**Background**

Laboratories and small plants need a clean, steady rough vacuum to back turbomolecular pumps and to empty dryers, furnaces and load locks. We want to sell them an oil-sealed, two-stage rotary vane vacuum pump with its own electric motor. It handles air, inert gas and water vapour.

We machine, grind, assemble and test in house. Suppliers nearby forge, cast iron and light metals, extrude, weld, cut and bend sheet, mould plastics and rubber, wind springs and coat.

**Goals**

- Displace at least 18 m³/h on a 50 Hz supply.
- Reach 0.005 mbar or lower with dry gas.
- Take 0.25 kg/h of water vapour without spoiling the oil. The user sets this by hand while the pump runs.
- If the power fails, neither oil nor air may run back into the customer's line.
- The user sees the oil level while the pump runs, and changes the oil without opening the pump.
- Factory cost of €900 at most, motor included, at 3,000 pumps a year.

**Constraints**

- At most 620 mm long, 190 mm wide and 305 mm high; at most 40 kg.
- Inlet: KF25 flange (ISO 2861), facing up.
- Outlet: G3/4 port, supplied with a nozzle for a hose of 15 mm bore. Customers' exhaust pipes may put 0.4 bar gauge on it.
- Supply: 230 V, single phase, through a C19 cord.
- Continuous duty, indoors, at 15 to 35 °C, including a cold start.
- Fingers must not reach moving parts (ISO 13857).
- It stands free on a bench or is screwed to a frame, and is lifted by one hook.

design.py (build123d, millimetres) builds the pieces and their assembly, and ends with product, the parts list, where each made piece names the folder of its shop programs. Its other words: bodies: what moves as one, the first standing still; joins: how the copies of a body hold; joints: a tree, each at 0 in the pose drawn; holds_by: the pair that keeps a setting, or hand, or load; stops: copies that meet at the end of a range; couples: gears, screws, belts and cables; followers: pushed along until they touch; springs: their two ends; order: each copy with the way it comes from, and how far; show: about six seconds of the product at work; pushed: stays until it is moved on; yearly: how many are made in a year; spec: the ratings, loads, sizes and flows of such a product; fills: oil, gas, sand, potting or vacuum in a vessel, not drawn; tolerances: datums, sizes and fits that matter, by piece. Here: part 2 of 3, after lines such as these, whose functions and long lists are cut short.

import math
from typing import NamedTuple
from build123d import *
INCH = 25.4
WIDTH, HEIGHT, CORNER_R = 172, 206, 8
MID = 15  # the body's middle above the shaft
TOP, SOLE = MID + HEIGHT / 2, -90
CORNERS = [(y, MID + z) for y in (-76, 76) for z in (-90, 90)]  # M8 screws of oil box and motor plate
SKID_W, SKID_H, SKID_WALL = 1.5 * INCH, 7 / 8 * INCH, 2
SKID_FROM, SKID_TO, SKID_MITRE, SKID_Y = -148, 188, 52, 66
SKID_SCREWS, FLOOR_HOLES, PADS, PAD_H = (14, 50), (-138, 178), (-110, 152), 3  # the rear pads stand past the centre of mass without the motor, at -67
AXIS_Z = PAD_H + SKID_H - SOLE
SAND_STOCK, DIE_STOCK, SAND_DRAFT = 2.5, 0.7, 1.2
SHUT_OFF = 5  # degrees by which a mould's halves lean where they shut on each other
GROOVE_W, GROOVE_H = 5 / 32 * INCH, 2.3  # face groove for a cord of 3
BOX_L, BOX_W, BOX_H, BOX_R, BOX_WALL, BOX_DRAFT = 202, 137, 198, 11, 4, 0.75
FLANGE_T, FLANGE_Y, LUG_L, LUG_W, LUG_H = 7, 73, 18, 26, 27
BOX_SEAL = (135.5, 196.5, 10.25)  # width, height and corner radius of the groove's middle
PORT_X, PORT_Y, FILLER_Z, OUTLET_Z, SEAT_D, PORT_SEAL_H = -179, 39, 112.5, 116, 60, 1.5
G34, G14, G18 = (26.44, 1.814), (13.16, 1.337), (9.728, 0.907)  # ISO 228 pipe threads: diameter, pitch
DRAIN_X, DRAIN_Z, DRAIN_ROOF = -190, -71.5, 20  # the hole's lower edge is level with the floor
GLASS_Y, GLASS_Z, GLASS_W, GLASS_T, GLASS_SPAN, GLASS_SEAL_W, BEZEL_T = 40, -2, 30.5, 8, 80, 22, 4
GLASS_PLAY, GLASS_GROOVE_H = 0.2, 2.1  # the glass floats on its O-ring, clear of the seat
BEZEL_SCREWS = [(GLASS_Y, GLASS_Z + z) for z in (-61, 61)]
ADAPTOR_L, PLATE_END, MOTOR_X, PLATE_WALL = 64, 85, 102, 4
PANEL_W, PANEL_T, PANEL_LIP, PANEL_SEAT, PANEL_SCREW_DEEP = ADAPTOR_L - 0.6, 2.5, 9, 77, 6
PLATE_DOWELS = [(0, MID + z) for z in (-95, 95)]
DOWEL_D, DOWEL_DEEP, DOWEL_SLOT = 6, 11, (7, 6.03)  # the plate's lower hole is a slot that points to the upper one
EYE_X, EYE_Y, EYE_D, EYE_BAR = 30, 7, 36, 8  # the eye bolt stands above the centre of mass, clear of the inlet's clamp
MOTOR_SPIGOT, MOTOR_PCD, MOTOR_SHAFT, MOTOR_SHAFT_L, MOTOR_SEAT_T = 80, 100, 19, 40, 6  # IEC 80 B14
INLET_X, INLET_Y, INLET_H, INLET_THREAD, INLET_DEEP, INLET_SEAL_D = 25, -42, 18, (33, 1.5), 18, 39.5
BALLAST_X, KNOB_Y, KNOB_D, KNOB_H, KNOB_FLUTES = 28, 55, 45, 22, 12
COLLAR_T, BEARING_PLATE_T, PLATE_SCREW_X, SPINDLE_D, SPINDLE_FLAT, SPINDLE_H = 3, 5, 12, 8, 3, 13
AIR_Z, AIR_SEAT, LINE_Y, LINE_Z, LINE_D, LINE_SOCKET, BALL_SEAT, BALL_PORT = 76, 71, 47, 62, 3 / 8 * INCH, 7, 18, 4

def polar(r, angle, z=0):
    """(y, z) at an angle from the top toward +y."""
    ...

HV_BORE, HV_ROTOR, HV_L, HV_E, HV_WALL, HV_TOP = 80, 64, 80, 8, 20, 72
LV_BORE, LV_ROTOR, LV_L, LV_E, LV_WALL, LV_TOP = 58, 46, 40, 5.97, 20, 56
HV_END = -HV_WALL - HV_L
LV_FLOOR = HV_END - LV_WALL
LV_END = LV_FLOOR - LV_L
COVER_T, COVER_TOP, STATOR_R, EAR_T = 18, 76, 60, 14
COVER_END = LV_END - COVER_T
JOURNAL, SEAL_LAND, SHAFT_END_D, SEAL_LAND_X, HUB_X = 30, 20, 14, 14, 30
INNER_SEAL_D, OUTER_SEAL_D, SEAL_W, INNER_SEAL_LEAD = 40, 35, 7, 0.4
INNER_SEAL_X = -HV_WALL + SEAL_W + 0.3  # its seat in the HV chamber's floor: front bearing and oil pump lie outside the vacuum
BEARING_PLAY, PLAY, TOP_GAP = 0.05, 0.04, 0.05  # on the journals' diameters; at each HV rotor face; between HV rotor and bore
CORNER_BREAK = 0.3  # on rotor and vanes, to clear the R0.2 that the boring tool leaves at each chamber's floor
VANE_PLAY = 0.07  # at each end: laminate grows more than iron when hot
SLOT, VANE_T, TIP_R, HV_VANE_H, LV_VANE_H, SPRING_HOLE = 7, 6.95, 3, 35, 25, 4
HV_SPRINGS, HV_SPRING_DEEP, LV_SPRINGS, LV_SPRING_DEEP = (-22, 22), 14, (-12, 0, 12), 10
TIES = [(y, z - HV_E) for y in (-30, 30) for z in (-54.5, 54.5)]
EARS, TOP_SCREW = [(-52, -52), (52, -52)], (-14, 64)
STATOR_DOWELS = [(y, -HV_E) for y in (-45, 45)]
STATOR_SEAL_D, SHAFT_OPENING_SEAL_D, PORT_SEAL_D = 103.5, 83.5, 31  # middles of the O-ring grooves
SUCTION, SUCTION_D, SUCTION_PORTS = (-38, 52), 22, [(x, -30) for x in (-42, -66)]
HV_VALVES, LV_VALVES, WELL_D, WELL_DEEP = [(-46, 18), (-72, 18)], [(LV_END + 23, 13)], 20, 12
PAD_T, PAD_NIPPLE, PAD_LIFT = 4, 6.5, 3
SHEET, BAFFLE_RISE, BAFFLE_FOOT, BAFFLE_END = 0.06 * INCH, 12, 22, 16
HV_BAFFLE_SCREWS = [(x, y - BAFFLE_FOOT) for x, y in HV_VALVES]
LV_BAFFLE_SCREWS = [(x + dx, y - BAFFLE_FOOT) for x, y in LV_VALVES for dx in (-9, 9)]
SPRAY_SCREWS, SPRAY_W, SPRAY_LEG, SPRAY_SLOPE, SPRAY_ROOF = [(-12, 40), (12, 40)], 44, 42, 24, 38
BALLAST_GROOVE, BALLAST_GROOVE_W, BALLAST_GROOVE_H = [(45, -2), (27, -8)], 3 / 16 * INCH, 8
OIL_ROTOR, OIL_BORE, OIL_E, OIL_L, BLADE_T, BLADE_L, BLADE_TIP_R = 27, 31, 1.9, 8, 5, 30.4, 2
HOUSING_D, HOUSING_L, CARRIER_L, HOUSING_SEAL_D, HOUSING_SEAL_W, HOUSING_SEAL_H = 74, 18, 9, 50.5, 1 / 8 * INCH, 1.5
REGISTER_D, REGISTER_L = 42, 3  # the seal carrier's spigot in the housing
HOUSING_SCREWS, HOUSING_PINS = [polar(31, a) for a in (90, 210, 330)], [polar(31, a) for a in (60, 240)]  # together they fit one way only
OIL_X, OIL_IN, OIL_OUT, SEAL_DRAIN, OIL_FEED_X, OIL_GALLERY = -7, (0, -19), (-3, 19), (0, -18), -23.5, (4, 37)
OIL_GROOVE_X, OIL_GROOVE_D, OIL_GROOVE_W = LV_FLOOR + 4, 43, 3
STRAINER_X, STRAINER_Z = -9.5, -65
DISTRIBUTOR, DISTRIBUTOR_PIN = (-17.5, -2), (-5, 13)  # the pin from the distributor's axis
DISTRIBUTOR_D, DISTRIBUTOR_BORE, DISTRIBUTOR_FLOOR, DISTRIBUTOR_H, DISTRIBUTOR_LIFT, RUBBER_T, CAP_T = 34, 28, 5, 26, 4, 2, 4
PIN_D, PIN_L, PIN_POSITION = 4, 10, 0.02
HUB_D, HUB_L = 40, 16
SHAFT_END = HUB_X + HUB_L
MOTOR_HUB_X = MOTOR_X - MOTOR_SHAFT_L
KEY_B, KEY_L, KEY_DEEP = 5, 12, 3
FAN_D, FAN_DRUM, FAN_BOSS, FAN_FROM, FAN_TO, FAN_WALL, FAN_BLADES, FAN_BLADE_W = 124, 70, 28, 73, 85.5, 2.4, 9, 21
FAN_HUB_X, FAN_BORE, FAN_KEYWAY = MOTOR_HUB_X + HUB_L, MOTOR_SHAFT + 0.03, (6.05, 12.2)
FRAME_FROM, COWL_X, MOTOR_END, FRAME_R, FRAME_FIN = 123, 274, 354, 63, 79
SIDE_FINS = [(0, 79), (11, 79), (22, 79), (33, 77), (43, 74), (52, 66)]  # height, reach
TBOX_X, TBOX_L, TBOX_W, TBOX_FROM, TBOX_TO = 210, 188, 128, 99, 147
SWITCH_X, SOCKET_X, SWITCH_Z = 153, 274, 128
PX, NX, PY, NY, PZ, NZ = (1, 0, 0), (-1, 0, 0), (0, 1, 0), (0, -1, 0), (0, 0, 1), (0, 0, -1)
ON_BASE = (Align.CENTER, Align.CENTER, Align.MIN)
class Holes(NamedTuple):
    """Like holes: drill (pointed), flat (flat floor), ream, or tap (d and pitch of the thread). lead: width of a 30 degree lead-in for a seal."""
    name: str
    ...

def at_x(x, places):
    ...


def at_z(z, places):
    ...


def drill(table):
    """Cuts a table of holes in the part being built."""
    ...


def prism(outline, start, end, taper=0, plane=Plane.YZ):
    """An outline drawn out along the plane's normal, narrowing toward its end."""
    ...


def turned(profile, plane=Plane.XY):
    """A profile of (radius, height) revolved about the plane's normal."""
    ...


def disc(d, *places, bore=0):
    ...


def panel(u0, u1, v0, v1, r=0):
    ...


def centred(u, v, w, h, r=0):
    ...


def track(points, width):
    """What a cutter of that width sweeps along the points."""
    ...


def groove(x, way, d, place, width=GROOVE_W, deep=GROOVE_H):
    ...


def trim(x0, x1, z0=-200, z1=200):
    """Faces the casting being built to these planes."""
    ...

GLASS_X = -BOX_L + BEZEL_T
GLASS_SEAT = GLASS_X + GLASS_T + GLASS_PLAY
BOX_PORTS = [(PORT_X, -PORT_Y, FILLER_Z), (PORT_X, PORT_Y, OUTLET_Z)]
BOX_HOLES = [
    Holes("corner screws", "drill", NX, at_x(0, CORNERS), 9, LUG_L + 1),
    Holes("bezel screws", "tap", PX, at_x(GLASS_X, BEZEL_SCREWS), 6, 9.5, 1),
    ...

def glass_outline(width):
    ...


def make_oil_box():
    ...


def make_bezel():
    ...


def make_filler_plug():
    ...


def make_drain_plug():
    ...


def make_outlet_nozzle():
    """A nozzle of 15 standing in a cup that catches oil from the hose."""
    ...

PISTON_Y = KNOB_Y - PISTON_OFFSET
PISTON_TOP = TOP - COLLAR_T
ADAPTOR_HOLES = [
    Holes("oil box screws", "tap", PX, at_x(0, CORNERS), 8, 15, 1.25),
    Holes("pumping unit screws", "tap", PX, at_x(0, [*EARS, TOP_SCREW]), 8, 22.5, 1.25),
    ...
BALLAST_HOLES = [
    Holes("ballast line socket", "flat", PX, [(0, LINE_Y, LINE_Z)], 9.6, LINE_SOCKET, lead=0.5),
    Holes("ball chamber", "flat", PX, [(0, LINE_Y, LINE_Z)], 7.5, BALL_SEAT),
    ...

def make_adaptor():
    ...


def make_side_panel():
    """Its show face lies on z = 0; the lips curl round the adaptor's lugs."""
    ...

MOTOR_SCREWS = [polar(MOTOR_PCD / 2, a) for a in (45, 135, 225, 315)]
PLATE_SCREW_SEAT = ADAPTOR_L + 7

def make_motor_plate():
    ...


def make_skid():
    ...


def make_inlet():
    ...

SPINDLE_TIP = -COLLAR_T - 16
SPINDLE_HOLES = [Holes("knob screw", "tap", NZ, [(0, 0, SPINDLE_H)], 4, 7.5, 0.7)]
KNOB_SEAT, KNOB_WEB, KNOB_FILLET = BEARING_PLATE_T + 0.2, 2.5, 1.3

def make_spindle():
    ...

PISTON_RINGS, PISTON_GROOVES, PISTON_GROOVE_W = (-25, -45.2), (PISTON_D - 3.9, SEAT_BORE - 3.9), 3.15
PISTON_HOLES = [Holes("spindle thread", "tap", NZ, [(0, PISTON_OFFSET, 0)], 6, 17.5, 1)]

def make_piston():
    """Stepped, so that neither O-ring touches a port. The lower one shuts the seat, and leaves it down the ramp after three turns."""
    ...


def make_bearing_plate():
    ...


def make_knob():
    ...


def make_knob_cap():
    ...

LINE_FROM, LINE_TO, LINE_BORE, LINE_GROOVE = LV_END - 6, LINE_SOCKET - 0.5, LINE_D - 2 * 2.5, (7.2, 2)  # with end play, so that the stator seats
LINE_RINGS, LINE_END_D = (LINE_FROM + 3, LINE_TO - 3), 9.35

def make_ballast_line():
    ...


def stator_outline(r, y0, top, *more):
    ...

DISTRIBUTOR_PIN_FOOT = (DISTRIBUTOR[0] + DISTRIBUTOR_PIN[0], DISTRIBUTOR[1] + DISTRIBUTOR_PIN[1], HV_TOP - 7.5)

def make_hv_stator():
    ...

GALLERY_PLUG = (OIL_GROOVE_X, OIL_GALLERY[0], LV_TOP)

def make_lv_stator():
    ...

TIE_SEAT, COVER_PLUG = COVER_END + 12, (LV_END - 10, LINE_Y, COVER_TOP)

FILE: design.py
COVER_HOLES = [
    Holes("tie screws", "drill", NX, at_x(LV_END, TIES), 9, COVER_T + 1),
    Holes("ballast line socket", "flat", NX, [(LV_END, LINE_Y, LINE_Z)], 9.6, LV_END - LINE_FROM, lead=0.5),
    Holes("ballast passage", "drill", NX, [(LV_END, LINE_Y, LINE_Z)], 4.5, 10),
    Holes("tie screw heads", "flat", PX, at_x(COVER_END, TIES), 14, TIE_SEAT - COVER_END),
    Holes("spray baffle screws", "tap", PX, at_x(COVER_END, SPRAY_SCREWS), 5, 10, 0.8),
    Holes("ballast passage", "drill", NZ, [COVER_PLUG], 8.8, COVER_TOP + 6),
    Holes("plug R1/8", "tap", NZ, [COVER_PLUG], G18[0], 10, G18[1])]


def rear_cover_casting():
    outline = stator_outline(STATOR_R - 1.5, -41, LV_TOP + 1, panel(LINE_Y - 10, LINE_Y + 10, -HV_E, COVER_TOP + 3))
    return prism(outline, LV_END + SAND_STOCK, COVER_END - SAND_STOCK, SAND_DRAFT)


def make_rear_cover():
    with BuildPart() as cover:
        add(rear_cover_casting())
        trim(COVER_END, LV_END, z1=COVER_TOP)
        add(groove(LV_END, -1, STATOR_SEAL_D, (0, -HV_E)), mode=Mode.SUBTRACT)
        add(prism(track(BALLAST_GROOVE, BALLAST_GROOVE_W), LV_END, LV_END - BALLAST_GROOVE_H), mode=Mode.SUBTRACT)
        drill(COVER_HOLES)
    return cover.part


# Diameter, from x, to x. The LV end has twice the play, so that the oiled HV face takes the air's thrust. The grinding wheel's
# radius at both HV shoulders lies free, in the ring room and in the seal's seat. The blade slot passes the seal's lip untouched.
ROTOR_STEPS = [(LV_ROTOR - BEARING_PLAY, LV_END + 2 * PLAY, HV_END + PLAY), (HV_ROTOR - 2 * TOP_GAP, HV_END + PLAY, -HV_WALL - PLAY),
               (JOURNAL - BEARING_PLAY, -HV_WALL - PLAY, -0.2), (OIL_ROTOR, -0.2, SEAL_LAND_X), (SEAL_LAND, SEAL_LAND_X, HUB_X), (SHAFT_END_D, HUB_X, SHAFT_END)]
KEY_X = HUB_X + HUB_L / 2


def make_rotor():
    with BuildPart() as rotor:
        for d, x0, x1 in ROTOR_STEPS:
            add(prism(disc(d), x0, x1))
        for steps, size in ((ROTOR_STEPS[1:2], CORNER_BREAK), (ROTOR_STEPS[2:], 0.8)):
            chamfer([e for e in rotor.edges().filter_by(GeomType.CIRCLE) for d, _, x in steps if abs(e.radius - d / 2) + abs(e.arc_center.X - x) < 0.01], size)
        add(prism(disc(HV_ROTOR, bore=OIL_GROOVE_D), OIL_GROOVE_X - OIL_GROOVE_W / 2, OIL_GROOVE_X + OIL_GROOVE_W / 2), mode=Mode.SUBTRACT)
        for width, x0, x1 in ((SLOT, HV_END, -HV_WALL), (SLOT, LV_END, LV_FLOOR), (BLADE_T, 0, OIL_L)):
            add(prism(centred(0, 0, width, 2 * HV_ROTOR), x0, x1), mode=Mode.SUBTRACT)
        with BuildSketch(Plane.XY.offset(SHAFT_END_D / 2 - KEY_DEEP)):
            with Locations((KEY_X, 0)):
                SlotOverall(KEY_L, KEY_B)
        extrude(amount=KEY_B, mode=Mode.SUBTRACT)
    return rotor.part


def vane_holes(springs, deep):
    return Holes("spring holes", "flat", PZ, [(x, 0, 0) for x in springs], SPRING_HOLE, deep)


def make_vane(length, height, holes):
    with BuildPart() as vane:
        Box(length - 2 * VANE_PLAY, VANE_T, height, align=ON_BASE)
        fillet(vane.edges().filter_by(Axis.X).group_by(Axis.Z)[-1], TIP_R)
        with BuildSketch(Plane.XZ) as side:
            Rectangle(length - 2 * VANE_PLAY, height, align=ON_BASE[1:])
            chamfer(side.vertices().group_by(Axis.Y)[-1], CORNER_BREAK)
        extrude(amount=VANE_T, both=True, mode=Mode.INTERSECT)
        drill([holes])
    return vane.part


def make_hv_vane():
    return make_vane(HV_L, HV_VANE_H, vane_holes(HV_SPRINGS, HV_SPRING_DEEP))


def make_lv_vane():
    return make_vane(LV_L, LV_VANE_H, vane_holes(LV_SPRINGS, LV_SPRING_DEEP))


def make_oil_blade():
    with BuildPart() as blade:
        with BuildSketch(Plane.YZ.offset(PLAY)):
            RectangleRounded(BLADE_T - 0.05, BLADE_L, BLADE_TIP_R)
        extrude(amount=OIL_L - 2 * PLAY)
    return blade.part


HOUSING_HOLES = [Holes("screws", "drill", PX, at_x(0, HOUSING_SCREWS), 5.5, HOUSING_L + 1), Holes("pins", "ream", PX, at_x(0, HOUSING_PINS), PIN_D, PIN_L / 2 + 1)]
OIL_NOTCHES = [[port, (port[0], port[1] * 0.6)] for port in (OIL_IN, OIL_OUT)]
OIL_NOTCH_W, HOUSING_BORE = 3 / 16 * INCH, OIL_ROTOR + 0.4  # the bore clears the shaft, and lets oil through to the outer seal
HOUSING_OUTSIDE = [(HOUSING_D / 2 - 0.03, 0), (HOUSING_D / 2 - 0.03, HOUSING_L - 1), (HOUSING_D / 2 - 1.03, HOUSING_L)]
HOUSING_INSIDE = [(REGISTER_D / 2 + 0.5, HOUSING_L), (REGISTER_D / 2, HOUSING_L - 0.5), (REGISTER_D / 2, HOUSING_L - REGISTER_L - 1),
                  (HOUSING_BORE / 2, HOUSING_L - REGISTER_L - 1), (HOUSING_BORE / 2, 0)]


def make_oil_pump_housing():
    with BuildPart() as housing:
        add(turned(HOUSING_OUTSIDE + HOUSING_INSIDE, Plane.YZ))
        add(prism(disc(OIL_BORE, (OIL_E, 0)), 0, OIL_L), mode=Mode.SUBTRACT)
        for notch in OIL_NOTCHES:
            add(prism(track(notch, OIL_NOTCH_W), 0, OIL_L / 2), mode=Mode.SUBTRACT)
        add(groove(0, 1, HOUSING_SEAL_D, (0, 0), HOUSING_SEAL_W, HOUSING_SEAL_H), mode=Mode.SUBTRACT)
        drill(HOUSING_HOLES)
    return housing.part


CARRIER_FROM, CARRIER_END = HOUSING_L - REGISTER_L, HOUSING_L + CARRIER_L
OUTER_SEAL_X = CARRIER_END - 2  # the shoulder against which the oil presses it
CARRIER_HOLES = [Holes("screws", "drill", PX, at_x(HOUSING_L, HOUSING_SCREWS), 5.5, CARRIER_L + 1)]
CARRIER_OUTSIDE = [(REGISTER_D / 2 - 0.52, CARRIER_FROM), (REGISTER_D / 2 - 0.02, CARRIER_FROM + 0.5), (REGISTER_D / 2 - 0.02, HOUSING_L),
                   (HOUSING_D / 2 - 0.5, HOUSING_L), (HOUSING_D / 2 - 0.5, CARRIER_END)]
CARRIER_INSIDE = [(13.5, CARRIER_END), (13.5, OUTER_SEAL_X), (OUTER_SEAL_D / 2, OUTER_SEAL_X), (OUTER_SEAL_D / 2, CARRIER_FROM + 1.2), (OUTER_SEAL_D / 2 + 0.4, CARRIER_FROM)]


def make_seal_carrier():
    with BuildPart() as carrier:
        add(turned(CARRIER_OUTSIDE + CARRIER_INSIDE, Plane.YZ))
        add(groove(HOUSING_L, 1, HOUSING_SEAL_D, (0, 0), HOUSING_SEAL_W, HOUSING_SEAL_H), mode=Mode.SUBTRACT)
        drill(CARRIER_HOLES)
    return carrier.part


def make_valve_pad():
    with BuildPart() as pad:
        add(turned([(0, 0), (7.5, 0), (7.4, PAD_T), (4.6, PAD_T), (4.2, PAD_T + PAD_NIPPLE), (0, PAD_T + PAD_NIPPLE)]))
        with PolarLocations(WELL_D / 2 - 2.3, 4):  # lobes guide it in the well; gas passes between them
            Cone(2, 1.9, PAD_T, align=ON_BASE)
    return pad.part


def bent_strip(points, half_width):
    """Sheet along a middle line in (y, z), bent at an inner radius of one thickness."""
    with BuildPart() as strip:
        with BuildSketch(Plane.YZ):
            with BuildLine():
                FilletPolyline(*points, radius=1.5 * SHEET)
            trace(line_width=SHEET)
        extrude(amount=half_width, both=True)
    return strip.part


BAFFLE_STEP, BAFFLE_HEEL = -13, -BAFFLE_FOOT - 8
HV_BAFFLE = (22, [-13, 13], [-13, 13])  # half width, screws, studs
LV_BAFFLE = (16, [-9, 9], [0])


def make_baffle(half_width, screws, studs):
    """A stepped roof over the valves, which bears their springs; the origin lies over their middle."""
    low, high = SHEET / 2, BAFFLE_RISE + SHEET / 2
    with BuildPart() as baffle:
        add(bent_strip([(BAFFLE_HEEL, low), (BAFFLE_STEP, low), (BAFFLE_STEP, high), (BAFFLE_END, high)], half_width))
        with Locations(*[(x, -BAFFLE_FOOT) for x in screws]):
            Hole(2.75)
        with Locations(*[(x, 0) for x in studs]):
            Hole(2.5)
    return baffle.part


def make_hv_baffle():
    return make_baffle(*HV_BAFFLE)


def make_lv_baffle():
    return make_baffle(*LV_BAFFLE)


def make_spray_baffle():
    """A hood over the LV valve; the origin lies between its screws."""
    run = SPRAY_SLOPE * math.sqrt(0.5)
    with BuildPart() as baffle:
        add(bent_strip([(-8, SHEET / 2), (SPRAY_LEG - 8, SHEET / 2), (SPRAY_LEG - 8 + run, SHEET / 2 - run), (SPRAY_LEG - 8 + run, SHEET / 2 - run - SPRAY_ROOF)], SPRAY_W / 2))
        with Locations(*[(y, 0) for y, _ in SPRAY_SCREWS]):
            Hole(2.75)
    return baffle.part


POST_D, RIM_H, RUBBER_D, RUBBER_BORE = 8, 15, 25, 9.5
POOL, POOL_W, POOL_H = [polar(10.5, angle) for angle in range(15, 260, 40)], INCH / 4, 1  # spreads the pump's pressure under the rubber
SPILL_D, SPILL_LIFT, SPILL_ANGLES = 4, 1.5, (-40, -70)  # aimed at the first valve well
SPILL_Z = DISTRIBUTOR_FLOOR + RUBBER_T + SPILL_LIFT + SPILL_D / 2
DISTRIBUTOR_HOLES = [
    Holes("from the oil pump", "drill", PZ, [(OIL_X - DISTRIBUTOR[0], OIL_OUT[0] - DISTRIBUTOR[1], 0)], 5, DISTRIBUTOR_FLOOR + 0.5),
    Holes("feed", "drill", PZ, [(OIL_FEED_X - DISTRIBUTOR[0], OIL_GALLERY[0] - DISTRIBUTOR[1], 0)], 3, DISTRIBUTOR_FLOOR + 0.5),
    Holes("pin", "drill", PZ, [(*DISTRIBUTOR_PIN, 0)], PIN_D + 0.1, 2.7),
    *[Holes("spill", "drill", (*polar(-1, angle), 0), [(*polar(DISTRIBUTOR_D / 2, angle), SPILL_Z)], SPILL_D, 4) for angle in SPILL_ANGLES]]


def make_distributor_body():
    """A cylinder in which the cap is a piston. Oil lifts the rubber off the feed, and spills only once the cap uncovers the side holes,
    so that the feed has the spring's pressure. When the pump stops, the rubber shuts the feed."""
    r, bore = DISTRIBUTOR_D / 2, DISTRIBUTOR_BORE / 2
    with BuildPart() as body:
        add(turned([(2.25, 0), (r, 0), (r, RIM_H), (bore, RIM_H), (bore, DISTRIBUTOR_FLOOR), (POST_D / 2, DISTRIBUTOR_FLOOR), (POST_D / 2, DISTRIBUTOR_H), (2.25, DISTRIBUTOR_H)]))
        add(prism(track(POOL, POOL_W), DISTRIBUTOR_FLOOR - POOL_H, DISTRIBUTOR_FLOOR, plane=Plane.XY), mode=Mode.SUBTRACT)
        drill(DISTRIBUTOR_HOLES)
    return body.part


def make_distributor_rubber():
    """Vulcanised to the cap."""
    return prism(disc(RUBBER_D, bore=RUBBER_BORE), 0, RUBBER_T, plane=Plane.XY)


CAP_R, CAP_SLEEVE = DISTRIBUTOR_BORE / 2 - 0.06, DISTRIBUTOR_H - DISTRIBUTOR_FLOOR - RUBBER_T - DISTRIBUTOR_LIFT
CAP = [(CAP_R, 0), (CAP_R, CAP_T), (5.2, CAP_T), (5.2, CAP_SLEEVE)]


def make_distributor_cap():
    return turned([(POST_D / 2 + 0.1, 0), *CAP, (POST_D / 2 + 0.1, CAP_SLEEVE)])


def fan_wedges(thick=0):
    """What lies on the pump's side of each blade, and with a thickness the blade as well. Its tall side is where the mould's halves shut."""
    half, lean = FAN_BLADE_W / 2, 0 if thick else (FAN_TO - FAN_WALL - FAN_FROM + 1) * math.tan(math.radians(SHUT_OFF))
    with BuildSketch() as section:
        Polygon((FAN_FROM - 1, -half - lean), (FAN_TO - FAN_WALL + thick, -half), (FAN_FROM + thick, half), (FAN_FROM - 1, half), align=None)
    wedge = prism(section.sketch, FAN_DRUM / 2 - 5, FAN_D / 2 + 3, plane=Plane.XY)
    return [Rot(360 * k / FAN_BLADES, 0, 0) * wedge for k in range(FAN_BLADES)]


def fan_drum_room():
    return prism(disc(FAN_DRUM - 2 * FAN_WALL - 0.4), FAN_FROM, FAN_TO - FAN_WALL, 1)


def fan_moulding():
    """Axial: it draws air in at the motor plate's vents, and blows it under the panels and along the fins."""
    with BuildPart() as fan:
        add(fan_wedges(FAN_WALL))
        add(prism(disc(FAN_D), FAN_FROM, FAN_TO), mode=Mode.INTERSECT)
        add(prism(disc(FAN_DRUM), FAN_FROM, FAN_TO, 1))
        add(fan_wedges(), mode=Mode.SUBTRACT)
        add(prism(disc(FAN_DRUM - 0.6), FAN_TO, FAN_FROM, 1))  # under the blades the drum's draft runs the other way
        add(fan_drum_room(), mode=Mode.SUBTRACT)
        add(prism(disc(FAN_BOSS), FAN_TO - 1, FAN_HUB_X, 1))
        add(prism(disc(FAN_BOSS), FAN_TO - 1, MOTOR_X, 0.7))
        roots = fan.edges().filter_by(GeomType.CIRCLE).filter_by(lambda e: e.radius < FAN_DRUM / 2 - FAN_WALL)
        fillet(roots.filter_by_position(Axis.X, FAN_TO - FAN_WALL - 0.1, FAN_TO + 0.1), FAN_WALL / 2)  # where the web meets hub and drum
        add(prism(disc(MOTOR_SHAFT - 0.4), FAN_HUB_X, MOTOR_X, 0.7), mode=Mode.SUBTRACT)
    return fan.part


def make_fan():
    """Reamed and broached, to sit snugly on shaft and key."""
    with BuildPart() as fan:
        add(fan_moulding())
        add(prism(disc(FAN_BORE), FAN_HUB_X, MOTOR_X), mode=Mode.SUBTRACT)
        add(prism(centred(0, FAN_KEYWAY[1] / 2, *FAN_KEYWAY), FAN_HUB_X, MOTOR_X), mode=Mode.SUBTRACT)
    return fan.part


# ---------------------------------------------------------------- springs: wire, outside, active coils, free and fitted length
BALL_D, BALL_LIFT = 6, 1.8  # at this lift the ball's spring balances 1 bar on the seat
BALL_X = BALL_SEAT - math.sqrt((BALL_D / 2) ** 2 - (BALL_PORT / 2) ** 2)
HV_SPRING = (0.5, 3.7, 33, 48, HV_BORE - 2 * (HV_VANE_H - HV_SPRING_DEEP))
LV_SPRING = (0.5, 3.7, 24, 37, LV_BORE - 2 * (LV_VANE_H - LV_SPRING_DEEP))  # the three hold the vanes out against 2.3 bar
VALVE_SPRING = (0.9, 11.2, 7, 21.5, WELL_DEEP + BAFFLE_RISE - PAD_T)  # the HV pads lift at 0.16 bar gauge, the LV pad at 0.26
DISTRIBUTOR_SPRING = (1.3, 14, 4, 19.5, DISTRIBUTOR_H - DISTRIBUTOR_FLOOR - RUBBER_T - CAP_T)
BALL_SPRING = (0.45, 5.6, 6, 8.1, round(BALL_X - LINE_TO - 1.87, 2))


def make_spring(wire, outer, coils, free, fitted):
    return prism(disc(outer, bore=outer - 2 * wire), 0, fitted, plane=Plane.XY)


# ---------------------------------------------------------------- bought parts
def make_cap_screw(d, length):
    head, key = {4: (7, 3), 5: (8.5, 4), 6: (10, 5), 8: (13, 6)}[d]
    with BuildPart() as screw:
        add(turned([(0, -length), (d / 2 - 0.6, -length), (d / 2, 0.6 - length), (d / 2, 0), (head / 2, 0), (head / 2, 0.9 * d), (head / 2 - 0.1 * d, d), (0, d)]))
        with BuildSketch(Plane.XY.offset(d)):
            RegularPolygon(key / 2, 6, major_radius=False)
        extrude(amount=-0.55 * d, mode=Mode.SUBTRACT)
    return screw.part


def make_socket_screw(d, length, key, countersunk=False):
    """Countersunk screws, set screws and taper plugs, with the top face on z = 0; the plugs are drawn parallel"""
    head = [(d / 2, -0.62 * d), (1.12 * d, 0)] if countersunk else [(d / 2, 0)]
    with BuildPart() as screw:
        add(turned([(0, -length), (d / 2 - 0.6, -length), (d / 2, 0.6 - length), *head, (0, 0)]))
        with BuildSketch():
            RegularPolygon(key / 2, 6, major_radius=False)
        extrude(amount=-0.6 * key, mode=Mode.SUBTRACT)
    return screw.part


def make_eye_bolt():
    """DIN 580 M8, drawn without the relief under its collar"""
    with BuildPart() as eye:
        add(turned([(0, -13), (3.4, -13), (4, -12.4), (4, 0), (10, 0), (10, 6), (0, 6)]))
        with Locations((0, 0, EYE_D / 2)):
            Torus((EYE_D - EYE_BAR) / 2, EYE_BAR / 2, rotation=(90, 0, 0))
    return eye.part


def make_pin(d, length):
    return turned([(0, 0), (0.4 * d, 0), (d / 2, 0.1 * d), (d / 2, length - 0.1 * d), (0.4 * d, length), (0, length)])


def make_o_ring(bore, cord):
    """Round, as it is before it is squeezed"""
    return Torus((bore + cord) / 2, cord / 2)


def make_laid_ring(outline):
    """An O-ring of cord 3 as it lies in a groove that isn't round."""
    path = outline.wire()
    with BuildPart() as ring:
        with BuildSketch(Plane(path @ 0, z_dir=path % 0)):
            Circle(1.5)
        sweep(path=path)
    return Plane.YZ * ring.part


def make_shaft_seal(d, outer):
    """At its fitted size, without case and garter spring"""
    r, h = d / 2 - 0.05, outer / 2
    return turned([(h - 0.3, SEAL_W), (h, SEAL_W - 0.7), (h, 0), (h - 1.3, 0), (h - 1.3, 5), (r + 2, 5), (r + 2.4, 0.5), (r + 1.5, 0.5), (r, 2), (r + 1.4, 5), (r + 1.5, SEAL_W)], Plane.YZ)


def make_mesh(profile, span, z):
    """A gauze cup, its weave drawn as a few holes"""
    with BuildPart() as mesh:
        add(turned(profile))
        with Locations((0, 0, z)):
            with GridLocations(span / 3, span / 3, 3, 3):
                Box(span / 4, span / 4, 4, mode=Mode.SUBTRACT)
    return mesh.part


def make_air_filter():
    with BuildPart() as body:
        add(turned([(2, -6), (G18[0] / 2, -6), (G18[0] / 2, 0), (5.5, 0), (5.5, 8), (2, 8)]))
        with BuildSketch():
            RegularPolygon(6.5, 6, major_radius=False)
            Circle(2, mode=Mode.SUBTRACT)
        extrude(amount=5)
    return body.part


def sectors(count, start, inner, x0, x1, play=0):
    with BuildSketch() as jaws:
        with PolarLocations(0, count, start):
            Polygon((0, 0), polar(HUB_D, 105 - play), polar(HUB_D, 75 + play), align=None)
        Circle(HUB_D / 2, mode=Mode.INTERSECT)
        Circle(inner, mode=Mode.SUBTRACT)
    return prism(jaws.sketch, x0, x1)


def make_coupling_hub(x, bore, key_b, key_top, jaws):
    with BuildPart() as hub:
        add(prism(disc(HUB_D, bore=bore), x, x + HUB_L))
        add(jaws)
        add(prism(panel(-key_b / 2, key_b / 2, 0, key_top + 0.3), x, x + HUB_L), mode=Mode.SUBTRACT)
        add(prism(disc(5, (x + HUB_L / 2, 0)), 0, HUB_D, plane=Plane.XY), mode=Mode.SUBTRACT)
    return hub.part


def make_coupling_spider():
    with BuildPart() as spider:
        add(sectors(6, 30, 9, SHAFT_END + 2, MOTOR_HUB_X - 2))
        add(prism(disc(25.4, bore=18), SHAFT_END + 2, MOTOR_HUB_X - 2))
    return spider.part


def make_motor_frame():
    """Solid: windings, bearings and wiring are the motor maker's"""
    with BuildPart() as frame:
        add(turned([(12.55, MOTOR_X + 2), (35, MOTOR_X + 2), (35, MOTOR_X - 3), (MOTOR_SPIGOT / 2, MOTOR_X - 3), (MOTOR_SPIGOT / 2, MOTOR_X), (60, MOTOR_X), (60, 108), (68, 111),
                    (69, FRAME_FROM), (FRAME_R, FRAME_FROM), (FRAME_R, 300), (45, 312), (12.55, 312)], Plane.YZ))
        for angle in (50, 130, 230, 310):  # lugs and ribs for the end shields' screws
            add(turned([(0, 108), (5, 108), (9, 112), (9, FRAME_FROM + 2), (5, FRAME_FROM + 2), (5, 296), (0, 296)], Plane.YZ.shift_origin((0, *polar(67, angle)))))
        add([prism(centred(208, 0, 166, 2 * reach, 8), z - 1.2, z + 1.2, plane=Plane.XY) for high, reach in SIDE_FINS for z in {-high, high}])
        add([prism(centred(208, 0, 166, 2 * FRAME_FIN, 10), y - 1.2, y + 1.2, plane=Plane.XZ) for y in range(-45, 46, 15)])
        add(prism(centred(190, 0, 76, 76, 8), 40, TBOX_FROM, plane=Plane.XY))
        add(prism(disc(14, (135, 0), (157, 0), (287, 0)), -FRAME_FIN - 0.5, FRAME_FIN + 0.5, plane=Plane.XZ))
        for s in (-1, 1):
            add(prism(disc(5, (135, 0), (157, 0)), s * 70, s * 81, plane=Plane.XZ), mode=Mode.SUBTRACT)
        add(prism(disc(25.1), MOTOR_X, 312), mode=Mode.SUBTRACT)
        add(prism(disc(6, *MOTOR_SCREWS), MOTOR_X, MOTOR_X + 13), mode=Mode.SUBTRACT)
    return frame.part


def make_motor_shaft():
    with BuildPart() as shaft:
        add(turned([(0, MOTOR_HUB_X), (MOTOR_SHAFT / 2, MOTOR_HUB_X), (MOTOR_SHAFT / 2, MOTOR_X), (12.5, MOTOR_X), (12.5, 312.2), (20, 312.2), (20, 334), (60, 334), (60, 336), (0, 336)], Plane.YZ))
        add(prism(centred(MOTOR_HUB_X + 19, 0, 32, 6, 2.9), 0, 12, plane=Plane.XY))  # its key
        blade = prism(panel(-1, 1, 19, 60), 316, 335)
        with Locations(*[Rot(45 * k, 0, 0) for k in range(8)]):
            add(blade)
    return shaft.part


def make_motor_cowl():
    def shell(wall):
        r = FRAME_FIN + 2.5 - wall
        with BuildSketch() as skirt:
            Rectangle(2 * r, 2 * r)
            Circle(r + 12, mode=Mode.INTERSECT)
            Rectangle(2 * r + 18, 2 * r + 18, rotation=45, mode=Mode.INTERSECT)
        with BuildPart() as body:
            add(turned([(0, 300), (r - 0.5, 300), (r - 1.5, 336), (r - 5, 346 - wall / 2), (r - 14, MOTOR_END - wall), (0, MOTOR_END - wall)], Plane.YZ))
            add(prism(skirt.sketch, COWL_X, 308 - wall))
        return body.part
    with BuildPart() as cowl:
        add(shell(0))
        add(shell(1.5), mode=Mode.SUBTRACT)
        add(prism(centred(287, 0, 20, 20, 2), FRAME_FIN + 0.5, FRAME_FIN + 3.5, plane=Plane.XZ))
        add(prism(centred(287, 0, 20, 20, 2), -FRAME_FIN - 0.5, -FRAME_FIN - 3.5, plane=Plane.XZ))
        with BuildSketch(Plane.YZ.offset(MOTOR_END)):  # grille
            with GridLocations(11, 11, 12, 12):
                Rectangle(8.5, 8.5)
            Circle(62, mode=Mode.INTERSECT)
            Circle(19, mode=Mode.SUBTRACT)
        extrude(amount=-2, mode=Mode.SUBTRACT)
    return cowl.part


LID_SCREWS = [(TBOX_X + x, y) for x in (-81, 81) for y in (-51, 51)]
LID_H, LID_CROWN_R, LID_SEAT = 12, 1000, TBOX_TO + 5.5
SWITCH_SIDE = Plane.XZ.offset(TBOX_W / 2)


def make_terminal_box():
    with BuildPart() as box:
        add(prism(centred(TBOX_X, 0, TBOX_L, TBOX_W, 12), TBOX_FROM, TBOX_TO, plane=Plane.XY))
        fillet(box.edges().group_by(Axis.Z)[0], 3)
        with BuildSketch(SWITCH_SIDE):  # finger recess
            Polygon((172, TBOX_FROM), (242, TBOX_FROM), (236, 128), (179, 128), align=None)
        extrude(amount=-5, mode=Mode.SUBTRACT)
        add(prism(disc(6, (184, 119)), -5, -3, 20, SWITCH_SIDE))
        add(prism(centred(SWITCH_X, SWITCH_Z - 3, 33, 43, 1) - centred(SWITCH_X, SWITCH_Z - 2, 29, 39, 2), 0, 1.5, plane=SWITCH_SIDE))  # frame round the switch
        add(prism(panel(190, 232, TBOX_FROM, TBOX_FROM + 6), 0, -22, plane=SWITCH_SIDE), mode=Mode.SUBTRACT)
        add(prism(centred(SWITCH_X, SWITCH_Z - 2, 22, 30), 0, -14, plane=SWITCH_SIDE), mode=Mode.SUBTRACT)
        add(prism(centred(SOCKET_X, SWITCH_Z + 1, 35, 27), 0, -22, plane=SWITCH_SIDE), mode=Mode.SUBTRACT)
        add(prism(disc(24, (0, 124), bore=17), TBOX_X - TBOX_L / 2 - 1.5, TBOX_X))  # knock-out
    return box.part


def make_terminal_lid():
    with BuildPart() as lid:
        add(prism(centred(TBOX_X, 0, TBOX_L + 4, TBOX_W + 4, 14), TBOX_TO, TBOX_TO + LID_H + 1, 8, Plane.XY))
        add(prism(disc(2 * LID_CROWN_R, (TBOX_X, TBOX_TO + LID_H - LID_CROWN_R)), -TBOX_W, TBOX_W, plane=Plane.XZ), mode=Mode.INTERSECT)
        fillet(lid.faces().sort_by(Axis.Z)[-1].edges(), 3)
        add(prism(disc(10, *LID_SCREWS), LID_SEAT, TBOX_TO + LID_H, plane=Plane.XY), mode=Mode.SUBTRACT)
    return lid.part


def make_pan_head():
    """Only the head of a screw that comes with the motor"""
    with BuildPart() as head:
        add(turned([(0, 0), (3.5, 0), (3.5, 1.2), (2.2, 2.4), (0, 2.4)]))
        with Locations((0, 0, 2.4)):
            Box(4, 0.9, 2.4, mode=Mode.SUBTRACT)
            Box(0.9, 4, 2.4, mode=Mode.SUBTRACT)
    return head.part


def make_switch_bezel():
    with BuildPart() as bezel:
        add(prism(centred(SWITCH_X, SWITCH_Z - 2, 28, 38, 2), 0, 3, plane=SWITCH_SIDE))
        add(prism(centred(SWITCH_X, SWITCH_Z - 2, 22, 30), 0, -14, plane=SWITCH_SIDE))
        add(prism(centred(SWITCH_X, SWITCH_Z - 2, 19.2, 28), 3, -10, plane=SWITCH_SIDE), mode=Mode.SUBTRACT)
        add(prism(disc(3.1, (-TBOX_W / 2, SWITCH_Z - 2)), SWITCH_X - 10.5, SWITCH_X + 10.5), mode=Mode.SUBTRACT)
    return bezel.part


def make_rocker():
    with BuildPart() as rocker:
        with BuildSketch(Plane.YZ):
            Polygon((4, -12), (4, 12), (-8, 12.5), (-4.5, 0), (-3.5, -12.5), align=None)
        extrude(amount=9.5, both=True)
        add(prism(disc(3), -10.4, 10.4))
    return rocker.part


def make_mains_inlet():
    """IEC 60320 C20."""
    z = SWITCH_Z + 1
    with BuildPart() as inlet:
        add(prism(centred(SOCKET_X, z, 56, 33, 7), 0, 3, plane=SWITCH_SIDE))
        add(prism(centred(SOCKET_X, z, 35, 27), 0, -22, plane=SWITCH_SIDE))
        add(prism(centred(SOCKET_X, z, 31, 23, 3), 3, -18, plane=SWITCH_SIDE), mode=Mode.SUBTRACT)
        for dx, dz in ((-6.5, 4), (6.5, 4), (0, -4)):
            add(prism(centred(SOCKET_X + dx, z + dz, 5, 2), -18, -3, plane=SWITCH_SIDE))
    return inlet.part


def facing(place, way):
    """The place of a piece whose z points that way."""
    return AXIS * Plane(place, z_dir=way).location


AXIS = Pos(0, 0, AXIS_Z)
HV_MID, LV_MID = -HV_WALL - HV_L / 2, LV_END + LV_L / 2
HV_BASES = (HV_BORE / 2 - HV_E - HV_VANE_H, HV_VANE_H - HV_BORE / 2 - HV_E)  # inner edges of the upper and the lower vane
LV_BASES = (LV_BORE / 2 - LV_E - LV_VANE_H, LV_VANE_H - LV_BORE / 2 - LV_E)
HV_SPRING_FEET = [(HV_MID + x, 0, HV_BASES[1] - HV_SPRING_DEEP) for x in HV_SPRINGS]
LV_SPRING_FEET = [(LV_MID + x, 0, LV_BASES[1] - LV_SPRING_DEEP) for x in LV_SPRINGS]
VALVE_SEATS = at_z(HV_TOP - WELL_DEEP, HV_VALVES) + at_z(LV_TOP - WELL_DEEP, LV_VALVES)
KNOB, BALLAST_VALVE = AXIS * Pos(BALLAST_X, KNOB_Y, TOP), AXIS * Pos(BALLAST_X, PISTON_Y, PISTON_TOP)
INLET, OIL_VALVE = AXIS * Pos(INLET_X, INLET_Y, TOP), AXIS * Pos(*DISTRIBUTOR, HV_TOP)
ROCKER = (SWITCH_X, -TBOX_W / 2, SWITCH_Z - 2)
SQUEEZED = GROOVE_H / 2  # an O-ring's middle below the face

if __name__ == "__main__":
    m8x30, m8x25, m5x10, dowel, set_screw = make_cap_screw(8, 30), make_cap_screw(8, 25), make_cap_screw(5, 10), make_pin(DOWEL_D, 20), make_socket_screw(5, 8, 2.5)
    hv_vane, lv_vane, skid, side_panel, pad = make_hv_vane(), make_lv_vane(), make_skid(), make_side_panel(), make_valve_pad()
    assembly = Compound(children=[
        AXIS * make_adaptor(),  # Adaptor-1
        *[Pos(0, s * SKID_Y, PAD_H) * skid for s in (-1, 1)],  # Skid
        *[Pos(x, s * SKID_Y, PAD_H) * turned([(0, 0), (15, 0), (12.6, -PAD_H), (0, -PAD_H)]) for s in (-1, 1) for x in PADS],  # Rubber pad
        *[facing((x, s * SKID_Y, SOLE - SKID_WALL), NZ) * make_cap_screw(8, 16) for s in (-1, 1) for x in SKID_SCREWS],  # Skid screw
        *[AXIS * Pos(ADAPTOR_L / 2, s * WIDTH / 2, MID) * Rot(-90 * s, 0, 0) * side_panel for s in (-1, 1)],  # Side panel
        *[facing((ADAPTOR_L / 2, s * (WIDTH / 2 - PANEL_SCREW_DEEP), MID), (0, s, 0)) * m5x10 for s in (-1, 1)],  # Panel screw
        INLET * make_inlet(),  # Inlet-1
        INLET * Pos(0, 0, -SQUEEZED) * make_o_ring(35.5, 3),  # Inlet O-ring-1
        INLET * Pos(0, 0, -INLET_DEEP) * make_mesh([(0, -22), (10.5, -22), (12.5, 0), (15.5, 0), (15.5, 1), (11.8, 1), (9.8, -21.3), (0, -21.3)], 14, -22),  # Inlet filter-1
        AXIS * Pos(EYE_X, EYE_Y, TOP) * make_eye_bolt(),  # Eye bolt-1
        KNOB * make_bearing_plate(),  # Bearing plate-1
        *[KNOB * Pos(s * PLATE_SCREW_X, 0, BEARING_PLATE_T) * make_socket_screw(4, 12, 2.5, True) for s in (-1, 1)],  # Bearing plate screw
        KNOB * make_spindle(),  # Ballast spindle-1
        KNOB * make_knob(),  # Ballast knob-1
        KNOB * Pos(0, 0, SPINDLE_H + KNOB_WEB) * make_cap_screw(4, 8),  # Knob screw-1
        KNOB * make_knob_cap(),  # Knob cap-1
        BALLAST_VALVE * make_piston(),  # Ballast piston-1
        BALLAST_VALVE * Pos(0, 0, PISTON_RINGS[0]) * make_o_ring(11.6, 2.4),  # Piston O-ring-1
        BALLAST_VALVE * Pos(0, 0, PISTON_RINGS[1]) * make_o_ring(9.6, 2.4),  # Seat O-ring-1
        facing((BALLAST_X, AIR_SEAT, AIR_Z), PY) * make_air_filter(),  # Ballast filter-1

        AXIS * Pos(BALL_X, LINE_Y, LINE_Z) * Sphere(BALL_D / 2),  # Ballast ball-1
        facing((LINE_TO, LINE_Y, LINE_Z), PX) * make_spring(*BALL_SPRING),  # Ball spring-1
        AXIS * Pos(0, LINE_Y, LINE_Z) * make_ballast_line(),  # Ballast line-1
        *[facing((x, LINE_Y, LINE_Z), PX) * make_o_ring(7, 1.5) for x in LINE_RINGS],  # Line O-ring
        facing((SQUEEZED, 0, 0), PX) * make_o_ring(80, 3),  # Adaptor O-ring-1
        facing((SQUEEZED, *SUCTION), PX) * make_o_ring(27.5, 3),  # Port O-ring-1
        AXIS * make_hv_stator(),  # HV stator-1
        AXIS * make_lv_stator(),  # LV stator-1
        AXIS * make_rear_cover(),  # Rear cover-1
        *[facing((x, 0, -HV_E), PX) * make_o_ring(99.5, 3) for x in (HV_END + SQUEEZED, LV_END - SQUEEZED)],  # Stator O-ring
        *[facing(p, PX) * dowel for p in at_x(HV_END - 10, STATOR_DOWELS) + at_x(ADAPTOR_L - 10, PLATE_DOWELS)],  # Dowel
        *[facing(p, NX) * make_cap_screw(8, 80) for p in at_x(TIE_SEAT, TIES)],  # Tie screw
        *[facing(p, NX) * m8x30 for p in at_x(-EAR_T, EARS)],  # Ear screw
        facing((HV_END, *TOP_SCREW), NX) * make_cap_screw(8, 120),  # Top screw-1
        *[facing(p, PZ) * make_socket_screw(16, 10, 8) for p in at_z(HV_TOP, SUCTION_PORTS)],  # Port plug
        facing(COVER_PLUG, PZ) * make_socket_screw(G18[0], 8, 5),  # Cover plug-1
        facing(GALLERY_PLUG, PZ) * make_socket_screw(G18[0], 8, 5),  # Gallery plug-1
        facing((STRAINER_X, 0, STRAINER_Z), PZ) * make_mesh([(0, -2), (7.54, -2), (7.54, 3), (6.7, 3), (6.7, -1.3), (0, -1.3)], 10, -2),  # Oil strainer-1
        AXIS * make_rotor(),  # Rotor-1
        *[AXIS * Pos(HV_MID, 0, z) * Rot(turn, 0, 0) * hv_vane for z, turn in zip(HV_BASES, (0, 180))],  # HV vane
        *[AXIS * Pos(p) * make_spring(*HV_SPRING) for p in HV_SPRING_FEET],  # HV vane spring
        *[AXIS * Pos(p) * make_pin(2.5, 30) for p in HV_SPRING_FEET],  # HV spring pin
        *[AXIS * Pos(LV_MID, 0, z) * Rot(turn, 0, 0) * lv_vane for z, turn in zip(LV_BASES, (0, 180))],  # LV vane
        *[AXIS * Pos(p) * make_spring(*LV_SPRING) for p in LV_SPRING_FEET],  # LV vane spring
        *[AXIS * Pos(p) * make_pin(2.5, 20) for p in LV_SPRING_FEET],  # LV spring pin
        AXIS * make_oil_blade(),  # Oil blade-1
        *[facing(p, PX) * make_pin(PIN_D, PIN_L) for p in at_x(-PIN_L / 2, HOUSING_PINS)],  # Locating pin
        facing(DISTRIBUTOR_PIN_FOOT, PZ) * make_pin(PIN_D, PIN_L),  # Locating pin-3
        AXIS * make_oil_pump_housing(),  # Oil pump housing-1
        AXIS * make_seal_carrier(),  # Seal carrier-1
        *[facing((x + HOUSING_SEAL_H / 2, 0, 0), PX) * make_o_ring(48, 2) for x in (0, HOUSING_L)],  # Housing O-ring
        AXIS * Pos(INNER_SEAL_X, 0, 0) * Rot(0, 0, 180) * make_shaft_seal(JOURNAL, INNER_SEAL_D),  # Inner shaft seal-1
        AXIS * Pos(OUTER_SEAL_X - SEAL_W, 0, 0) * make_shaft_seal(SEAL_LAND, OUTER_SEAL_D),  # Outer shaft seal-1
        *[facing(p, PX) * make_cap_screw(5, 35) for p in at_x(CARRIER_END, HOUSING_SCREWS)],  # Housing screw
        *[AXIS * Pos(p) * pad for p in VALVE_SEATS],  # Valve pad
        *[AXIS * Pos(x, y, z + PAD_T) * make_spring(*VALVE_SPRING) for x, y, z in VALVE_SEATS],  # Valve spring
        *[facing((x, y, z + WELL_DEEP + BAFFLE_RISE + SHEET), NZ) * prism(disc(5), 0, 12, plane=Plane.XY) for x, y, z in VALVE_SEATS],  # Valve stud
        AXIS * Pos((HV_VALVES[0][0] + HV_VALVES[1][0]) / 2, HV_VALVES[0][1], HV_TOP) * make_hv_baffle(),  # HV baffle-1
        AXIS * Pos(*LV_VALVES[0], LV_TOP) * make_lv_baffle(),  # LV baffle-1
        AXIS * Plane((COVER_END, 0, SPRAY_SCREWS[0][1]), NY, NX).location * make_spray_baffle(),  # Spray baffle-1
        *[facing(p, PZ) * m5x10 for p in at_z(HV_TOP + SHEET, HV_BAFFLE_SCREWS) + at_z(LV_TOP + SHEET, LV_BAFFLE_SCREWS)],  # Baffle screw
        *[facing(p, NX) * m5x10 for p in at_x(COVER_END - SHEET, SPRAY_SCREWS)],  # Baffle screw
        OIL_VALVE * make_distributor_body(),  # Distributor body-1
        OIL_VALVE * Pos(0, 0, DISTRIBUTOR_FLOOR) * make_distributor_rubber(),  # Distributor rubber-1
        OIL_VALVE * Pos(0, 0, DISTRIBUTOR_FLOOR + RUBBER_T) * make_distributor_cap(),  # Distributor cap-1
        OIL_VALVE * Pos(0, 0, DISTRIBUTOR_FLOOR + RUBBER_T + CAP_T) * make_spring(*DISTRIBUTOR_SPRING),  # Distributor spring-1
        OIL_VALVE * prism(disc(15, bore=4.3), DISTRIBUTOR_H, DISTRIBUTOR_H + 1.2, plane=Plane.XY),  # Distributor washer-1
        OIL_VALVE * Pos(0, 0, DISTRIBUTOR_H + 1.2) * make_cap_screw(4, 35),  # Distributor screw-1
        AXIS * make_oil_box(),  # Oil box-1
        AXIS * Pos(-SQUEEZED, 0, 0) * make_laid_ring(centred(0, MID, *BOX_SEAL)),  # Oil box O-ring-1
        *[facing(p, NX) * m8x30 for p in at_x(-LUG_L, CORNERS)],  # Oil box screw
        AXIS * Pos(GLASS_SEAT + (GLASS_GROOVE_H - GLASS_PLAY) / 2, 0, 0) * make_laid_ring(glass_outline(GLASS_SEAL_W)),  # Sight glass O-ring-1
        AXIS * prism(glass_outline(GLASS_W), GLASS_X, GLASS_X + GLASS_T),  # Sight glass-1
        AXIS * make_bezel(),  # Bezel-1
        *[facing(p, NX) * make_socket_screw(6, 12, 4, True) for p in at_x(-BOX_L, BEZEL_SCREWS)],  # Bezel screw
        AXIS * Pos(BOX_PORTS[0]) * Rot(0, 0, -25) * make_filler_plug(),  # Filler plug-1
        AXIS * Pos(BOX_PORTS[1]) * make_outlet_nozzle(),  # Outlet nozzle-1
        *[AXIS * Pos(x, y, z - PORT_SEAL_H / 2) * make_o_ring(28, 2) for x, y, z in BOX_PORTS],  # Plug O-ring
        AXIS * Plane((DRAIN_X, 0, DRAIN_Z), PZ, NX).location * make_drain_plug(),  # Drain plug-1
        facing((DRAIN_X + 0.9, 0, DRAIN_Z), PX) * make_o_ring(13.6, 2.4),  # Drain O-ring-1
        AXIS * prism(track([(KEY_X + s * (KEY_L - KEY_B) / 2, 0) for s in (-1, 1)], KEY_B), 4, 4 + KEY_B, plane=Plane.XY),  # Rotor key-1
        AXIS * make_coupling_hub(HUB_X, SHAFT_END_D, KEY_B, 9, sectors(3, 0, 13, SHAFT_END, MOTOR_HUB_X - 2, 0.3)),  # Pump hub-1
        AXIS * make_coupling_spider(),  # Coupling spider-1
        AXIS * make_coupling_hub(MOTOR_HUB_X, MOTOR_SHAFT, 6, 12, sectors(3, 60, 13, SHAFT_END + 2, MOTOR_HUB_X, 0.3)),  # Motor hub-1
        *[AXIS * Pos(x + HUB_L / 2, 0, key + 8) * set_screw for x, key in ((HUB_X, 9), (MOTOR_HUB_X, 12))],  # Set screw
        AXIS * make_fan(),  # Fan-1
        AXIS * make_motor_plate(),  # Motor plate-1
        *[facing(p, PX) * m8x25 for p in at_x(PLATE_SCREW_SEAT, CORNERS)],  # Motor plate screw
        *[facing(p, NX) * make_cap_screw(6, 16) for p in at_x(MOTOR_X - MOTOR_SEAT_T, MOTOR_SCREWS)],  # Motor screw
        AXIS * make_motor_frame(),  # Motor frame-1
        AXIS * make_motor_shaft(),  # Motor shaft-1
        AXIS * make_motor_cowl(),  # Motor cowl-1
        AXIS * prism(panel(171, 245, -22, 25, 1), FRAME_FIN, FRAME_FIN + 0.8, plane=Plane.XZ),  # Motor rating plate-1
        AXIS * make_terminal_box(),  # Motor terminal box-1
        AXIS * make_terminal_lid(),  # Motor terminal lid-1
        AXIS * make_switch_bezel(),  # Motor switch-1
        AXIS * Pos(ROCKER) * make_rocker(),  # Motor rocker-1
        AXIS * make_mains_inlet(),  # Motor mains inlet-1
        *[facing(p, PZ) * make_pan_head() for p in at_z(LID_SEAT, LID_SCREWS)],  # Motor cover screw
        *[facing((SOCKET_X + s * 22, -TBOX_W / 2 - 3, SWITCH_Z + 1), NY) * make_pan_head() for s in (-1, 1)],  # Motor cover screw
        *[facing((287, s * (FRAME_FIN + 3.5), 0), (0, s, 0)) * make_pan_head() for s in (-1, 1)],  # Motor cover screw
        *[facing((x, -FRAME_FIN - 0.8, z), NY) * make_pan_head() for x, z in ((239, 19), (177, -16))],  # Motor cover screw
    ])


def made(folder, material, finish, **more):
    return {"folder": folder, "material": material, "finish": finish, **more}


def thread(d, pitch, start, end, male=False):
    return {"male": male, "d": d, "pitch": pitch, "from": start, "to": end}


def tapped(table):
    return [thread(h.d, h.pitch, p, tuple(Vector(p) + Vector(h.way) * h.depth)) for h in table if h.kind == "tap" for p in h.places]


def pinned(face, register, holes):
    """Pin holes, each pair reamed in one holding, and held to their places from a joint face and a bearing or spigot."""
    return {"datums": [face, register], "features": [{"at": at, "size": "H7", "position": PIN_POSITION} for at in holes]}


def o_ring(size):
    return {"bought": f"ORING {size}", "material": "rubber FKM", "finish": "black rubber"}


def motor(material, finish, grams, **more):
    return {"bought": "single-phase induction motor IEC 80 B14, 230 V 750 W 1440 rpm, IP44, wired and earthed, with start and run capacitors, thermal cut-out, switch and C20 mains socket",
            "material": material, "finish": finish, "grams": grams, **more}


def coupling(material, finish, **more):
    return {"bought": "jaw coupling 19, short hubs, 40 x 48, bores 14 and 19, 17 N m", "material": material, "finish": finish, **more}


def plug(name, size, length):
    return {"bought": f"taper screw plug DIN906 {name}, steel", "material": "mild steel S235", "finish": "blackened steel", "threads": [thread(*size, (0, 0, 0), (0, 0, -length), True)]}


def copies(name, *numbers):
    return [f"{name}-{n}" for n in (range(1, numbers[0] + 1) if len(numbers) == 1 else range(numbers[0], numbers[1] + 1))]


def put(names, way, travel=40):
    return {"put": [names] if isinstance(names, str) else names, "from": way, "travel": travel}


def world(x, y, z):
    return (x, y, z + AXIS_Z)


def slide(name, on, at, axis, span, **more):
    return {"name": name, "type": "slide", "on": on, "moves": name, "at": world(*at), "axis": axis, "range": span, **more}


def spring(copy, low, high, foot, length, way=PZ):
    return {"copy": copy, "from": [low, world(*foot)], "to": [high, world(*(Vector(foot) + Vector(way) * length))]}


GREY, DARK, MOTOR_GREY = "#c9ccd0 paint", "#4d5560 plastic", "#c4c8c4 paint"
STAGES = (("HV", HV_MID, HV_E, HV_SPRING_FEET, HV_SPRING), ("LV", LV_MID, LV_E, LV_SPRING_FEET, LV_SPRING))
PAD_NAMES = ["HV pad 1", "HV pad 2", "LV pad"]
MOTOR_PARTS = ["Motor frame-1", "Motor shaft-1", "Motor cowl-1", "Motor rating plate-1", "Motor terminal box-1", "Motor terminal lid-1", "Motor switch-1", "Motor rocker-1",
               "Motor mains inlet-1", *copies("Motor cover screw", 10)]

product = {
    "name": "Two-stage rotary vane vacuum pump",
    "yearly": 3000,
    "pieces": {
        "Adaptor": made("adaptor", "aluminium A356", GREY, threads=tapped(ADAPTOR_HOLES + BALLAST_HOLES)),
        "Oil box": made("oil_box", "aluminium A380", GREY, threads=tapped(BOX_HOLES)),
        "Motor plate": made("motor_plate", "aluminium A380", GREY),
        "Skid": made("skid", "mild steel S235", GREY),
        "Side panel": made("side_panel", "ABS", "#e4e5e9 plastic"),
        "Bezel": made("bezel", "aluminium A380", GREY),
        "Filler plug": made("filler_plug", "PA6-GF30", DARK, threads=[thread(*G34, (0, 0, 0), (0, 0, -10), True)]),
        "Drain plug": made("drain_plug", "PA6-GF30", "#2c3038 plastic", threads=[thread(*G14, (0, 0, 0), (0, 0, -10), True)]),
        "Outlet nozzle": made("outlet_nozzle", "PA6-GF30", DARK, threads=[thread(*G34, (0, 0, 0), (0, 0, -10), True)]),
        "Inlet": made("inlet", "stainless steel 304", "stainless steel", threads=[thread(*INLET_THREAD, (0, 0, -3.3), (0, 0, -14), True)]),
        "Ballast knob": made("ballast_knob", "PA6-GF30", DARK),
        "Knob cap": made("knob_cap", "TPE", DARK),
        "Ballast spindle": made("ballast_spindle", "stainless steel 303", "stainless steel", threads=[*tapped(SPINDLE_HOLES), thread(6, 1, (0, 0, -COLLAR_T - 2), (0, 0, SPINDLE_TIP), True)]),
        "Ballast piston": made("ballast_piston", "brass C360", "brass", threads=tapped(PISTON_HOLES)),
        "Bearing plate": made("bearing_plate", "brass C360", "brass"),
        "Ballast line": made("ballast_line", "stainless steel 304", "stainless steel"),
